To: design office
Subject: kick-off, compact round air cylinder

Builders of small assembly machines need a double-acting air cylinder to push, pull and clamp guided slides. We expect to sell 5,000 a year, at a works cost of 45 dollars or less. Other strokes will follow, and they should change only simple lengths.

**Work**
- Stroke 146 mm, within 0.8 mm, set by the cylinder's own end stops.
- At 6 bar, after friction: push at least 280 N, pull at least 210 N.
- Supply up to 12 bar; nothing may yield at 18 bar.
- The slide weighs up to 1 kg. The customer's throttles hold it to 0.5 m/s. Side force at the rod's tip is at most 5 N.
- One million double strokes without relubrication.

**Room and surroundings**
- Body at most 56 mm across and 190 mm long, without rod and fittings.
- Mass at most 500 g.
- Humid indoor factories, -20 to +60 °C, filtered air.

**Fixed interfaces**
- Four #6 socket screws on a 42.9 mm circle run through both ends into the frame. Either end may face the frame, so no screw head may stand proud.
- Two 1/8-27 NPT ports face the same way, 45° from the nearest mounting screws.
- The rod ends in a 5/16-24 UNF male thread, 12.7 mm long with its run-out. With the rod in, its shoulder stands 12.8 mm, within 0.5 mm, ahead of the front face. The fitter holds the rod with a 7/16 in spanner.

**Delivery**
- Ports and rod thread must arrive clean and undamaged, with covers that come off by hand.

# The design

**Forces that set bore and rod**

1. **Bore 27.0 mm.** Its area is 573 mm², so 6 bar pushes with 0.6 × 573 = 344 N. I allow 30 N for seal drag, an estimate still to be tested, which leaves 314 N. A 25 mm bore gives 295 − 30 = 265 N and misses 280 N.

2. **Rod 12.66 mm.** It leaves a ring of 447 mm², so the pull is 268 − 30 = 238 N. A 16 mm rod would leave about 193 N and miss 210 N. A 10 mm rod would leave only a 1 mm shoulder round the 5/16 in thread.

3. **Rating 13.8 bar (200 psi).** This lies one step above the 12 bar supply. The thrust is 1.38 × 573 = 790 N, and I size the load path for it.

**A light body with both ends in line**

4. **Two caps, a thin tube and four spacers.** A solid aluminium barrel that just encloses the mounting holes, 47 mm across, weighs about 440 g. The rod adds 175 g, which breaks the 500 g limit. A slim barrel screwed into the caps is light, but its thread starts decide where the ports and mounting holes point. Spacers fix the angle, the length and the parallelism of the caps. For another stroke, only tube, rod and spacers change length.

5. **Caps of 6061-T6, 50.6 × 12.7 mm.** The mounting circle plus its 6.4 mm counterbores needs 49.3 mm, so 0.65 mm of wall remains outside. The two caps weigh about 96 g. In steel they would weigh about 280 g and take the cylinder past 600 g.

6. **Spacers of 8 mm aluminium bar, 145.35 mm long.** Air presses on the rear cap over the tube's full 28 mm, so it pulls each spacer with 1.38 × 616 / 4 = 212 N. Sunk #4-40 screws engage 6.4 mm of thread. At 0.8 N·m each clamps with roughly 1,400 N, so the joints stay shut against air; the blow at the stops comes on top.

**A tube that must neither rattle nor set the length**

7. **Stainless 304 tube, 28 mm outside, 0.5 mm wall.** Hoop stress at 18 bar is 1.8 × 27 / (2 × 0.5) = 49 MPa, against a yield of 215. Stainless gives a honed running surface without a coating.

8. **Two nested wave washers at the front end.** Clamping tube and spacers together would need matched lengths. A loose tube would shuttle, since air on its end pushes with 43 mm² × 1.38 = 60 N and piston drag adds 30 N. The washers fill a 1.6 mm gap with about 190 N. Tolerances and temperature move the gap by up to 0.25 mm, and the force then stays at 130 N or more. These forces are estimates to be tested.

**Air past the tube's end in a 12.7 mm cap**

9. **Ports drilled 9 mm deep, threaded 7.4 mm.** A fitting needs 6.92 mm. A stock taper tap has no room for its tip, so the thread is single-pointed on the lathe. A 4.2 mm passage continues inward, and half of it opens beyond the tube's end. That half is 6.9 mm². At 0.5 m/s the air moves through it at 573 × 0.5 / 6.9 = 41 m/s, which is modest.

**Stops and seals in a short body**

10. **Piston with a skirt over the front boss.** The piston is 8 mm thick between its stop faces. A 3.5 mm skirt reaches past the stop, round the boss that holds the rod guides. This lets the seal groove overlap the boss and saves 3.5 mm of body. Behind, a 20 mm hub meets the rear cap's 4 mm floor. The ring outside the hub sees air at once: 258 mm² × 0.6 = 155 N to start the stroke at 6 bar.

11. **No end cushions.** About 12 mm of cushion at each end would make the body 195 mm long, over the 190 mm limit. Cushions also need extra seals and needle screws, which work against the cost aim. The customer's throttles must therefore limit the speed.

12. **Two identical bushings form the rod seal's groove.** The 2.4 mm gap between them holds the O-ring, so one straight bore replaces an internal groove. That serves the cost aim. Oil-filled sintered bronze suits a life without relubrication.

13. **O-ring squeeze.** The rod seal has 10 %, the piston seal 11 % and the tube seals 17 %. The moving seals get less to limit drag.

14. **Piston screwed to the rod.** The rod pushes from a 2 mm deep socket and pulls through a 1/4-28 countersunk screw. Threadlocker holds the screw, and the same compound in the socket keeps air from passing along it.

**Making 5,000 a year**

- Caps: turned from bar, ported on the lathe, holes milled, anodised. In the front cap, tube seat, seal groove and rod bore share one chucking, so that they run true.
- Tube: drawn tube, faced, chamfered and honed. The outside stays as drawn.
- Spacers: bright bar, faced, drilled, tapped and anodised. Lengths must agree within 0.05 mm.
- Rod: 303 stainless, turned, flats milled, centreless ground and passivated. It needs no chrome in humid air.
- Piston: 6061-T6, turned and anodised, with groove and outside in one chucking.
- Bushings: pressed from powder, sintered, sized, ground outside and oiled.
- Port plugs in LDPE and thread protector in TPE: injection moulded, with tapers that release from the mould.
- Bought: O-rings, wave washers, eight #4-40 socket screws with locking patch, and the piston screw.

**Order of assembly**

1. Put a greased seal in the rear cap, push in the tube and screw on the four spacers.
2. Seat the rod in the piston and fit the screw, both with threadlocker, then stretch on the piston seal.
3. Grease seal, bore and rod. Slide the piston into the tube through a tapered sleeve.
4. Press the outer bushing flush into the front cap. Add the rod seal, then press in the inner bushing, 0.3 mm below the boss's end.
5. Lay in the wave washers and the front tube seal.
6. Slide this head over the rod with the ports in line. Tighten its screws crosswise until the spacers seat.
7. Test stroke and leakage, then fit plugs and protector.

**Check against the brief**

- Stroke: met, 146.05 mm. Three lengths at ±0.05 mm move it by 0.15 mm.
- Push and pull: met by calculation, 314 and 238 N; the drag is to be tested.
- 12 bar supply: not shown yet. The 13.8 bar rating is my design figure and rests on the 18 bar and life tests.
- No yield at 18 bar: to be tested. The tube sees 49 MPa, and the extra pull per screw is 277 N, well under its clamp force.
- 1 kg at 0.5 m/s: to be tested. I estimate about 50 MPa of bending in the rear floor, against a yield of 276. The blow repeats, so fatigue at the floor's 0.8 mm corner and the pull on the spacer screws must be worked out before release.
- Side force of 5 N: met by calculation. The bushings see about 2 MPa with the rod fully out. At 0.5 m/s that makes 1 MPa·m/s, against about 1.75 for oil-filled bronze.
- One million double strokes: to be tested.
- Body: met, 50.6 mm across and 170.75 mm long.
- Mass: met. I planned for 400 g; the pieces add up to about 430 g.
- -20 to +60 °C: the tube's gap changes by only about 0.04 mm; seal drag and leakage in the cold are to be tested.
- Humid air: met for rod, tube and caps. The black steel screws may show surface rust, so they must become stainless or plated; until then this need stays open.
- Mounting, ports and rod end: met. Heads lie below both faces, and the shoulder stands 12.8 mm proud. The spanner flats are 8 mm long and take an ordinary 7/16 in spanner. Flats of 3.2 mm would need a thin one against a load wider than the rod. With their 1.35 mm ramps they end 3.4 mm ahead of the front face, so they stay clear of the bushing.
- Other strokes: met; three kinds of piece change length.
- Covers: drawn, but not yet shown to come off by hand; the pull-off force is to be tested.
- Cost: not costed, so 45 dollars is unproven; pieces and assembly must be priced before release. The absence of cushions, the grooveless rod bore and the sintered bushings serve it.

Trade-offs: there is no rod wiper, and the stops are metal on metal, which depends on the fatigue sum above. The piston has no wear band. With the rod in, the bushings' play lets it rub on the tube, so it needs a band, or proof that it outlasts a million double strokes. The tube has no wall to spare for an inner lead-in, so every piston needs the assembly sleeve. The port thread has only 0.5 mm in reserve.

design.py (build123d, millimetres) builds the pieces and their assembly, and ends with product, the parts list, where each made piece names the folder of its shop programs. Its other words: bodies: what moves as one, the first standing still; joins: how the copies of a body hold; joints: a tree, each at 0 in the pose drawn; holds_by: the pair that keeps a setting, or hand, or load; loose: taken away before the rest moves; flexible: thin and springy; stops: copies that meet at the end of a range; order: each copy with the way it comes from, and how far; show: about six seconds of the product at work; stands: false if it is held, hung or bolted down; mounted: what a wall, door or bench holds; yearly: how many are made in a year; spec: the ratings, loads, sizes and flows of such a product; turn: leaves its place by turning.

FILE: design.py
"""Compact double-acting air cylinder, 1-1/16 in bore x 5.75 in stroke, rod retracted."""
from math import cos, pi, radians, tan

from build123d import *


BORE, STROKE = 27.0, 146.05
RATED_BAR = 13.8
THRUST = RATED_BAR / 10 * pi * BORE**2 / 4      # newtons
EDGE = 0.3                                      # edge break

# Caps: z = 0 is the outer face, the port points along +x
CAP_D, CAP_T = 50.6, 12.7
PORT_RISE = 14
HOLES = 4                                       # in each pattern
MOUNT_PCD, MOUNT_ANGLE = 42.9, 45               # mounting holes for #6 socket screws
MOUNT_D, MOUNT_CBORE, MOUNT_DEPTH, MOUNT_BREAK = 3.9, 6.4, 3.8, 0.1
TIE_PCD, TIE_ANGLE = 39.6, 22.5                 # for the spacers' screws
TIE_D, TIE_CBORE, TIE_DEPTH, TIE_BREAK = 3.1, 5.0, 3.2, 0.2
FLOOR, FLOOR_R, POCKET_D = 4, 0.8, 26.6         # air room beyond the tube's end; the rear floor stops the piston
SHOULDER = CAP_T / 2                            # the tube bears on the rear one, the wave washers on the front one
GLAND_D, GLAND_Z, GLAND_W = 30.5, 9.5, 2        # groove of the tube seal
HOUSING_D, HOUSING_BREAK = 15.85, 0.3           # reamed just under 5/8 in for the bushings
BOSS_D = 18.8                                   # round the bushings; its end stops the piston

# Ports: 1/8-27 NPT to ASME B1.20.1; a fitting goes in 4.1 by hand and 2.8 more by wrench
PORT_D, PORT_PITCH, PORT_TAPER = 10.24, 25.4 / 27, 1 / 16       # major diameter at the gauge plane, the rim's crown
PORT_Z, PORT_DRILL, PORT_DEPTH = CAP_T / 2, 8.7, 9
PORT_THREAD = 7.4                               # full form; no room for a taper tap's tip, so single-pointed
PORT_END_D = PORT_D - PORT_TAPER * PORT_THREAD  # cut on the taper, but drawn plain at this small end
PASSAGE_D = 4.2                                 # from the port's floor past the tube's end
PASSAGE_DEPTH = (CAP_D - POCKET_D) / 2 + FLOOR_R

# Piston: z = 0 is the hub that stops on the rear cap, PISTON_T the face that stops on the boss
PISTON_D, PISTON_T = BORE - 0.15, 8
HUB_D, HUB_H = 20, 2.7                          # strikes the floor near its edge, and keeps the rim off the shoulder
SKIRT_BORE, SKIRT_L = BOSS_D + 0.6, 3.5         # passes over the boss, and leaves room for a wide rear land
PISTON_L = PISTON_T + SKIRT_L
GROOVE_D, GROOVE_W, FRONT_LAND = 22.35, 3.3, 1.5
GROOVE_Z = PISTON_L - FRONT_LAND - GROOVE_W / 2
SOCKET_DEPTH, PISTON_HOLE = 2, 6.6
BODY_L = FLOOR + PISTON_T + STROKE + CAP_T

# Two nested wave washers take up the tolerances of tube, spacers and seats, and press the tube on the rear shoulder
WAVE_D, WAVE_BORE, WAVE_T, WAVES = 27.9, 21, 0.5, 3     # as sold to preload a 28 mm bearing; air passes through the bore
WAVE_FREE, WAVE_FITTED = 1.9, 1.1               # height of one; the pair gives 190 N, and 130 to 250 over +-0.25
TUBE_Z = SHOULDER + WAVE_FITTED + WAVE_T        # the tube's front end

# Tube and spacers
TUBE_D = 28                                     # drawn tube; its outside is not machined
TUBE_L = BODY_L - SHOULDER - TUBE_Z
TUBE_LEAD, TUBE_LEAD_L = 0.25, 0.9              # the nose enters the bore of the seated tube seal
TUBE_BREAK = 0.05                               # the wall has no room for a second lead-in: the piston takes a sleeve
SEAT_D = TUBE_D + 0.1
SPACER_D, SPACER_L = 8, BODY_L - 2 * CAP_T
SPACER_THREAD, SPACER_DRILL, SPACER_DEPTH = 8, 2.25, 10

# Rod: z = 0 is the end in the piston
GUIDE_D = 12.7                                  # 1/2 in: the piston's socket, and the bushings once pressed in
ROD_D, ROD_PROUD = GUIDE_D - 0.04, 12.8
ROD_Z = FLOOR + PISTON_T - SOCKET_DEPTH
ROD_L = BODY_L + ROD_PROUD - ROD_Z              # to the shoulder
ROD_LEAD_L = 0.6                                # lead-in for the seal
FLATS, FLATS_L, RAMP = 11.1, 8, 30            # for a 7/16 in spanner; they run out in ramps that the seal rides up
STUD_D, STUD_PITCH, STUD_L, STUD_LEAD = 7.9, 25.4 / 24, 12.7, 0.8       # 5/16-24 UNF-2A, with its allowance
RELIEF_D, RELIEF_W = 6.4, 2
ROD_THREAD, ROD_DRILL, ROD_DEPTH = 12, 5.5, 15          # for the piston screw

# Bushings: the gap between the two is the gland of the rod seal
BUSH_TIGHT = 0.04                               # the press fit closes the bore by as much
BUSH_D, BUSH_BORE = HOUSING_D + BUSH_TIGHT, GUIDE_D + BUSH_TIGHT
BUSH_L, BUSH_GAP = 5, 2.4                       # the inner one lies below the boss's end, clear of the piston
BUSH_BREAK, BUSH_FLAT = 0.15, 0.1               # each chamfer ends in a flat, for the punch

# Screws to ASME B18.3: #4-40 x 5/8 socket head, and 1/4-28 x 5/8 flat head
SCREW_L = 15.9
SCREW_D, SCREW_PITCH, SCREW_HEAD, SCREW_KEY = 2.845, 25.4 / 40, 4.65, 2.38
FLAT_D, FLAT_PITCH, FLAT_HEAD, FLAT_KEY, FLAT_ANGLE = 6.35, 25.4 / 28, 13.5, 3.97, 82
FLAT_H = (FLAT_HEAD - FLAT_D) / 2 / tan(radians(FLAT_ANGLE / 2))
FLAT_SUNK = 0.2                                 # keeps the head off the rear cap
SINK_D = FLAT_HEAD + 2 * FLAT_SUNK * tan(radians(FLAT_ANGLE / 2))

# Nitrile O-rings, bore and cord
ROD_SEAL = (12.42, 1.78)                        # AS568-014, squeezed 10 %
PISTON_SEAL = (21.89, 2.62)                     # AS568-118, squeezed 11 %
TUBE_SEAL = (28, 1.5)                           # metric stock size, squeezed 17 %

# Shipping plug and thread protector
FLANGE_D, PLUG_WALL = 15.2, 0.85                # the flange bows a little on the rim; drawn flat
PLUG_D, PLUG_TIP, PLUG_L = PORT_DRILL + 0.5, PORT_DRILL - 0.2, 6    # the crests of the port's thread bite into it
SLEEVE_D, SLEEVE_L, NOSE_D = 10.4, 10.2, 11
SLEEVE_MOUTH, SLEEVE_BORE = STUD_D - 0.2, STUD_D - 0.5      # stretches over the thread
SLEEVE_DEPTH, SLEEVE_ROUND = 14, 2.6

UP = (Align.CENTER, Align.CENTER, Align.MIN)
DOWN = (Align.CENTER, Align.CENTER, Align.MAX)


def drill_point(d):
    return d / 2 / tan(radians(59))


def tapped_hole(d, thread, drill, depth):
    """A blind tapped hole from z = 0 upward, to be subtracted."""
    with BuildPart() as hole:
        Cylinder(d / 2, thread, align=UP)
        Cylinder(drill / 2, depth, align=UP)
        with Locations((0, 0, depth)):
            Cone(drill / 2, 0, drill_point(drill), align=UP)
    return hole.part


def cap(tie_angle, corner=0):
    """What both caps share: tube seat, seal groove, both hole patterns and the port."""
    with BuildPart() as disc:
        Cylinder(CAP_D / 2, CAP_T, align=UP)
        with Locations((0, 0, FLOOR)):
            Cylinder(POCKET_D / 2, CAP_T, align=UP, mode=Mode.SUBTRACT)
        if corner:
            fillet(disc.edges().filter_by(GeomType.CIRCLE).sort_by(Axis.Z)[1], corner)
        with Locations((0, 0, SHOULDER)):
            Cylinder(SEAT_D / 2, CAP_T, align=UP, mode=Mode.SUBTRACT)
        levels = disc.edges().filter_by(GeomType.CIRCLE).group_by(Axis.Z)
        chamfer(levels[0] + levels[-1], EDGE)
        with Locations((0, 0, GLAND_Z)):
            Cylinder(GLAND_D / 2, GLAND_W, align=UP, mode=Mode.SUBTRACT)
        for pcd, angle, d, cbore, depth, edge in (
            (MOUNT_PCD, MOUNT_ANGLE, MOUNT_D, MOUNT_CBORE, MOUNT_DEPTH, MOUNT_BREAK),
            (TIE_PCD, tie_angle, TIE_D, TIE_CBORE, TIE_DEPTH, TIE_BREAK),
        ):
            with PolarLocations(pcd / 2, HOLES, angle), Locations(Rot(180, 0, 0)):
                CounterBoreHole(d / 2, cbore / 2, depth)
                CounterSinkHole(cbore / 2, cbore / 2 + edge, depth, 90)
        with Locations(Pos(CAP_D / 2, 0, PORT_Z) * Rot(0, 90, 0)):
            CounterBoreHole(PORT_DRILL / 2, PORT_END_D / 2, PORT_THREAD, PORT_DEPTH)
            CounterSinkHole(PASSAGE_D / 2, PORT_D / 2, PASSAGE_DEPTH, 90)
    return disc.part


def make_rear_cap():
    return cap(-TIE_ANGLE, FLOOR_R)


def make_front_cap():
    with BuildPart() as front:
        add(cap(TIE_ANGLE))
        Cylinder(BOSS_D / 2, CAP_T, align=UP)
        with Locations(Rot(180, 0, 0), Pos(0, 0, CAP_T)):
            CounterSinkHole(HOUSING_D / 2, HOUSING_D / 2 + HOUSING_BREAK, CAP_T, 90)
    return front.part


def make_tube():
    with BuildPart() as tube:
        with BuildSketch(Plane.XZ):
            inner, outer = BORE / 2, TUBE_D / 2
            end = [(inner, TUBE_BREAK), (inner + TUBE_BREAK, 0), (outer - TUBE_LEAD, 0), (outer, TUBE_LEAD_L)]
            Polygon(*end, *[(r, TUBE_L - z) for r, z in reversed(end)], align=None)
        revolve(axis=Axis.Z)
    return tube.part


def make_spacer():
    with BuildPart() as spacer:
        Cylinder(SPACER_D / 2, SPACER_L, align=UP)
        chamfer(spacer.edges().filter_by(GeomType.CIRCLE), EDGE)
        hole = tapped_hole(SCREW_D, SPACER_THREAD, SPACER_DRILL, SPACER_DEPTH)
        with Locations(Pos(0, 0, 0), Pos(0, 0, SPACER_L) * Rot(180, 0, 0)):
            add(hole, mode=Mode.SUBTRACT)
    return spacer.part


def make_rod():
    r, stud, tip = ROD_D / 2, STUD_D / 2, ROD_L + STUD_L
    with BuildPart() as rod:
        with BuildSketch(Plane.XZ):
            Polygon((0, 0), (r - EDGE, 0), (r, EDGE), (r, ROD_L - ROD_LEAD_L), (r - EDGE, ROD_L),
                    (RELIEF_D / 2, ROD_L), (RELIEF_D / 2, ROD_L + RELIEF_W), (stud, ROD_L + RELIEF_W),
                    (stud, tip - STUD_LEAD), (stud - STUD_LEAD, tip), (0, tip), align=None)
        revolve(axis=Axis.Z)
        with BuildSketch(Plane.YZ):
            flat, foot = FLATS / 2, ROD_L - FLATS_L
            Polygon((flat, ROD_L), (flat, foot), (ROD_D, foot - (ROD_D - flat) / tan(radians(RAMP))), (ROD_D, ROD_L), align=None)
            mirror(about=Plane.YZ)
        extrude(amount=r, both=True, mode=Mode.SUBTRACT)
        add(tapped_hole(FLAT_D, ROD_THREAD, ROD_DRILL, ROD_DEPTH), mode=Mode.SUBTRACT)
    return rod.part


def make_piston():
    with BuildPart() as piston:
        with Locations((0, 0, HUB_H)):
            Cylinder(PISTON_D / 2, PISTON_L - HUB_H, align=UP)
        chamfer(piston.edges().filter_by(GeomType.CIRCLE), EDGE)
        Cylinder(HUB_D / 2, HUB_H, align=UP)
        with BuildSketch(Plane.XY.offset(GROOVE_Z)):
            Circle(BORE / 2)
            Circle(GROOVE_D / 2, mode=Mode.SUBTRACT)
        extrude(amount=GROOVE_W / 2, both=True, mode=Mode.SUBTRACT)
        with Locations((0, 0, PISTON_L)):
            CounterBoreHole(GUIDE_D / 2, SKIRT_BORE / 2, SKIRT_L, SKIRT_L + SOCKET_DEPTH)
        with Locations(Rot(180, 0, 0)):
            CounterSinkHole(PISTON_HOLE / 2, SINK_D / 2, PISTON_T, FLAT_ANGLE)
    return piston.part


def make_bushing():
    with BuildPart() as bushing:
        Cylinder(BUSH_D / 2 - BUSH_FLAT, BUSH_L, align=UP)
        Hole(BUSH_BORE / 2 + BUSH_FLAT)
        chamfer(bushing.edges().filter_by(GeomType.CIRCLE), BUSH_BREAK)
        with BuildSketch(Plane.XY.offset(BUSH_BREAK)):
            Circle(BUSH_D / 2)
            Circle(BUSH_BORE / 2, mode=Mode.SUBTRACT)
        extrude(amount=BUSH_L - 2 * BUSH_BREAK)
    return bushing.part


def make_port_plug():
    """The flange lies on z = 0, the hollow taper points to -z."""
    with BuildPart() as plug:
        Cylinder(FLANGE_D / 2, PLUG_WALL, align=UP)
        Cone(PLUG_TIP / 2, PLUG_D / 2, PLUG_L, align=DOWN)
        with Locations((0, 0, PLUG_WALL)):
            Cone(PLUG_TIP / 2 - PLUG_WALL, PLUG_D / 2 - PLUG_WALL, PLUG_L, align=DOWN, mode=Mode.SUBTRACT)
    return plug.part


def make_protector():
    """The mouth lies on z = 0; the tapered bore grips the thread."""
    with BuildPart() as bore:
        Cone(SLEEVE_MOUTH / 2, SLEEVE_BORE / 2, SLEEVE_DEPTH, align=UP)
        fillet(bore.edges().sort_by(Axis.Z)[-1], SLEEVE_ROUND)
    with BuildPart() as protector:
        Cone(SLEEVE_D / 2, NOSE_D / 2, SLEEVE_L, align=UP)
        with Locations((0, 0, SLEEVE_L)):
            Sphere(NOSE_D / 2, arc_size1=0, align=UP)
        add(bore.part, mode=Mode.SUBTRACT)
    return protector.part


def make_cap_screw():
    with BuildPart() as screw:
        Cylinder(SCREW_HEAD / 2, SCREW_D, align=UP)
        Cylinder(SCREW_D / 2, SCREW_L, align=DOWN)
        levels = screw.edges().filter_by(GeomType.CIRCLE).group_by(Axis.Z)
        chamfer(levels[0] + levels[-1], EDGE)
        with BuildSketch(Plane.XY.offset(SCREW_D)):
            RegularPolygon(SCREW_KEY / 2, 6, major_radius=False)
        extrude(amount=-0.6 * SCREW_D, mode=Mode.SUBTRACT)
    return screw.part


def make_piston_screw():
    with BuildPart() as screw:
        Cone(FLAT_D / 2, FLAT_HEAD / 2, FLAT_H, align=DOWN)
        Cylinder(FLAT_D / 2, SCREW_L, align=DOWN)
        chamfer(screw.edges().sort_by(Axis.Z)[0], EDGE)
        with BuildSketch():
            RegularPolygon(FLAT_KEY / 2, 6, major_radius=False)
        extrude(amount=-0.7 * FLAT_H, mode=Mode.SUBTRACT)
    return screw.part


def make_wave_washer():
    """At its fitted height, with the troughs on z = 0."""
    with BuildPart() as wave:
        for phase in range(0, 361, 30):
            rise = (WAVE_FITTED - WAVE_T) * (1 + cos(radians(phase))) / 2
            with BuildSketch(Plane.XZ.rotated((0, 0, phase / WAVES))), Locations((WAVE_BORE / 2, rise)):
                Rectangle((WAVE_D - WAVE_BORE) / 2, WAVE_T, align=Align.MIN)
        loft()
    with BuildPart() as washer:
        with PolarLocations(0, WAVES):
            add(wave.part)
    return washer.part


def make_o_ring(bore, cord):
    with BuildPart() as ring:
        Torus((bore + cord) / 2, cord / 2)
    return ring.part


# Each cap's frame has z pointing into the cylinder
FRONT = Pos(0, 0, CAP_D / 2) * Rot(-90, 0, 0) * Rot(0, 0, -PORT_RISE)
REAR = FRONT * Pos(0, 0, BODY_L) * Rot(180, 0, 0)
PORT = Pos(CAP_D / 2, 0, PORT_Z) * Rot(0, 90, 0)
FLIP = Rot(180, 0, 0)

if __name__ == "__main__":
    spacer, bushing, plug, screw = make_spacer(), make_bushing(), make_port_plug(), make_cap_screw()
    tube_seal, washer = make_o_ring(*TUBE_SEAL), make_wave_washer()
    front_ties = [FRONT * at for at in PolarLocations(TIE_PCD / 2, HOLES, TIE_ANGLE)]
    rear_ties = [REAR * at for at in PolarLocations(TIE_PCD / 2, HOLES, -TIE_ANGLE)]
    assembly = Compound(children=[
        FRONT * make_front_cap(),  # Front cap-1
        REAR * make_rear_cap(),  # Rear cap-1
        FRONT * Pos(0, 0, TUBE_Z) * make_tube(),  # Tube-1
        *[FRONT * Pos(0, 0, z) * washer for z in (SHOULDER, SHOULDER + WAVE_T)],  # Wave washer
        *[at * Pos(0, 0, CAP_T) * spacer for at in front_ties],  # Spacer
        *[at * Pos(0, 0, TIE_DEPTH) * FLIP * screw for at in front_ties + rear_ties],  # Cap screw
        *[FRONT * Pos(0, 0, z) * bushing for z in (0, BUSH_L + BUSH_GAP)],  # Bushing
        FRONT * Pos(0, 0, BUSH_L + BUSH_GAP / 2) * make_o_ring(*ROD_SEAL),  # Rod seal-1
        *[end * Pos(0, 0, GLAND_Z + GLAND_W / 2) * tube_seal for end in (FRONT, REAR)],  # Tube seal
        REAR * Pos(0, 0, ROD_Z) * Rot(0, 0, -PORT_RISE) * make_rod(),  # Rod-1
        REAR * Pos(0, 0, FLOOR) * make_piston(),  # Piston-1
        REAR * Pos(0, 0, FLOOR + GROOVE_Z) * make_o_ring(*PISTON_SEAL),  # Piston seal-1
        REAR * Pos(0, 0, FLOOR + FLAT_SUNK) * FLIP * make_piston_screw(),  # Piston screw-1
        *[end * PORT * plug for end in (FRONT, REAR)],  # Port plug
        REAR * Pos(0, 0, ROD_Z + ROD_L) * make_protector(),  # Protector-1
    ])


def point(frame, x, y, z):
    return list((frame * Pos(x, y, z)).position)


def thread(male, d, pitch, start, end):
    return {"male": male, "d": d, "pitch": pitch, "from": [0, 0, start], "to": [0, 0, end]}


def o_ring(bore, cord):
    return {"bought": f"ORING {bore}x{cord}", "material": "rubber NBR", "finish": "black rubber"}


def copies(name, first, last):
    return [f"{name}-{n}" for n in range(first, last + 1)]


AHEAD, BEHIND = [0, -1, 0], [0, 1, 0]
PORT_AXIS = list(Plane(FRONT * PORT).z_dir)
ALUMINIUM = {"material": "aluminium 6061-T6", "finish": "aluminium"}

product = {
    "name": "Compact air cylinder, 1-1/16 in bore x 5.75 in stroke",
    "yearly": 5000,
    "pieces": {
        "Front cap": {"folder": "front_cap", **ALUMINIUM},
        "Rear cap": {"folder": "rear_cap", **ALUMINIUM},
        "Tube": {"folder": "tube", "material": "stainless steel 304", "finish": "stainless steel"},
        "Spacer": {"folder": "spacer", **ALUMINIUM, "threads": [
            thread(False, SCREW_D, SCREW_PITCH, 0, SPACER_THREAD),
            thread(False, SCREW_D, SCREW_PITCH, SPACER_L, SPACER_L - SPACER_THREAD)]},
        "Rod": {"folder": "rod", "material": "stainless steel 303", "finish": "stainless steel",
                "threads": [thread(False, FLAT_D, FLAT_PITCH, 0, ROD_THREAD)]},
        "Piston": {"folder": "piston", **ALUMINIUM},
        "Bushing": {"folder": "bushing", "material": "sintered bronze", "finish": "bronze"},  # sized and oil-filled
        "Port plug": {"folder": "port_plug", "material": "LDPE", "finish": "#ee3a1c plastic", "flexible": True},
        "Protector": {"folder": "protector", "material": "TPE", "finish": "#c4143c plastic"},
        "Cap screw": {"bought": "socket head cap screw #4-40 x 5/8 with locking patch, ASME B18.3",
                      "material": "alloy steel 42CrMo4", "finish": "blackened steel",
                      "threads": [thread(True, SCREW_D, SCREW_PITCH, 0, -SCREW_L)]},
        "Piston screw": {"bought": "flat head socket screw 1/4-28 x 5/8, ASME B18.3",
                         "material": "alloy steel 42CrMo4", "finish": "blackened steel",
                         "threads": [thread(True, FLAT_D, FLAT_PITCH, -FLAT_H, -SCREW_L)]},
        "Wave washer": {"bought": f"wave spring washer {WAVE_BORE} x {WAVE_D} x {WAVE_T}, {WAVES} waves, free height {WAVE_FREE}",
                        "material": "stainless spring steel 301", "finish": "stainless steel", "flexible": True},
        "Rod seal": o_ring(*ROD_SEAL),
        "Piston seal": o_ring(*PISTON_SEAL),
        "Tube seal": o_ring(*TUBE_SEAL),
    },
    "bodies": {
        "barrel": ["Front cap-1"],
        "rod": ["Rod-1", "Piston-1", "Piston seal-1", "Piston screw-1"],
        "front plug": ["Port plug-1"],
        "rear plug": ["Port plug-2"],
        "protector": ["Protector-1"],
    },
    "joins": [
        ["Bushing-1", "Front cap-1", "press"],
        ["Bushing-2", "Front cap-1", "press"],
        ["Piston screw-1", "Rod-1", "glue"],    # anaerobic threadlocker
        ["Piston-1", "Rod-1", "glue"],          # the same compound seals the socket, so that no air passes along the screw
    ],
    "joints": [
        # The rod turns freely, without end
        {"name": "stroke", "type": "turn-slide", "on": "barrel", "moves": "rod", "at": point(FRONT, 0, 0, 0),
         "axis": AHEAD, "range": {"slide": [0, STROKE], "turn": [-180, 180]}, "holds_by": "load"},
        # Plugs and protector stick by friction, and are pulled off before use
        {"name": "front plug", "type": "slide", "on": "barrel", "moves": "front plug", "loose": True,
         "at": point(FRONT * PORT, 0, 0, 0), "axis": PORT_AXIS, "range": [0, 25]},
        {"name": "rear plug", "type": "slide", "on": "barrel", "moves": "rear plug", "loose": True,
         "at": point(REAR * PORT, 0, 0, 0), "axis": PORT_AXIS, "range": [0, 25]},
        {"name": "protector", "type": "slide", "on": "rod", "moves": "protector", "loose": True,
         "at": point(FRONT, 0, 0, -ROD_PROUD), "axis": AHEAD, "range": [0, 30]},
    ],
    "stops": [
        {"joint": "stroke.slide", "at": 0, "between": ["Piston-1", "Rear cap-1"]},
        {"joint": "stroke.slide", "at": STROKE, "between": ["Piston-1", "Front cap-1"]},
    ],
    "order": [
        {"put": ["Rear cap-1"]},
        {"put": ["Tube seal-2"], "from": AHEAD, "travel": 15},
        {"put": ["Tube-1"], "from": AHEAD, "travel": 20},
        {"put": copies("Spacer", 1, 4), "from": AHEAD, "travel": 20},
        {"put": copies("Cap screw", 5, 8), "from": BEHIND, "travel": 25},
        {"group": "piston and rod", "steps": [
            {"put": ["Rod-1"]},
            {"put": ["Piston-1"], "from": BEHIND, "travel": 15},
            {"put": ["Piston screw-1"], "from": BEHIND, "travel": 25},
            {"put": ["Piston seal-1"], "from": BEHIND, "travel": 15}]},
        {"put": ["@piston and rod"], "from": AHEAD, "travel": BODY_L},      # seals, bore and rod greased; through a lead-in sleeve
        {"group": "head", "steps": [
            {"put": ["Front cap-1"]},
            {"put": ["Bushing-1"], "from": AHEAD, "travel": 15},    # each on a pilot of GUIDE_D, whose collar stops on the cap
            {"put": ["Rod seal-1"], "from": BEHIND, "travel": 15},
            {"put": ["Bushing-2"], "from": BEHIND, "travel": 15},
            {"put": ["Wave washer-1"], "from": BEHIND, "travel": 15},
            {"put": ["Wave washer-2"], "from": BEHIND, "travel": 15},
            {"put": ["Tube seal-1"], "from": BEHIND, "travel": 15}]},
        {"put": ["@head"], "from": AHEAD, "travel": 50},    # with its seals greased
        {"put": copies("Cap screw", 1, 4), "from": AHEAD, "travel": 25},
        {"put": copies("Port plug", 1, 2), "from": PORT_AXIS, "travel": 15},
        {"put": ["Protector-1"], "from": AHEAD, "travel": 20},
    ],
    "show": [
        {"move": {"front plug": 25, "rear plug": 25, "protector": 30}, "seconds": 1},
        {"move": {"stroke.slide": STROKE}, "seconds": 2},
        {"move": {"stroke.slide": 0}, "seconds": 2},
        {"move": {"front plug": 0, "rear plug": 0, "protector": 0}, "seconds": 1},
    ],
    "stands": False,
    "mounted": ["Front cap-1"],     # either cap may be bolted to the machine

    "spec": {
        "size": [None, BODY_L + ROD_PROUD + SLEEVE_L + NOSE_D / 2, CAP_D],
        "grams": 400,
        "mates": [["Front cap-1", "1/8 NPT"], ["Rear cap-1", "1/8 NPT"], ["Rod-1", "5/16-24"],
                  ["Front cap-1", f"PCD {MOUNT_PCD}"], ["Rear cap-1", f"PCD {MOUNT_PCD}"]],
        "work": [{"drive": "stroke.slide", "by": "fluid", "out": "stroke.slide", "travel": STROKE,
                  "newtons": 0.9 * THRUST, "rated": THRUST}],
        "loads": [{"in": "Tube-1", "bar": RATED_BAR}, {"joint": "stroke.slide", "newtons": THRUST}],
        "flows": [
            {"of": "air", "bar": RATED_BAR, "bore": 2, "open": {"stroke.slide": 0},
             "in": point(REAR * PORT, 0, 0, -PORT_THREAD), "out": point(REAR, -(HUB_D + POCKET_D) / 4, 0, FLOOR + HUB_H / 2)},
            {"of": "air", "bar": RATED_BAR, "bore": 2, "open": {"stroke.slide": STROKE},
             "in": point(FRONT * PORT, 0, 0, -PORT_THREAD), "out": point(FRONT, -(BOSS_D + POCKET_D) / 4, 0, (TUBE_Z + CAP_T - SKIRT_L) / 2)},
        ],
    },
}
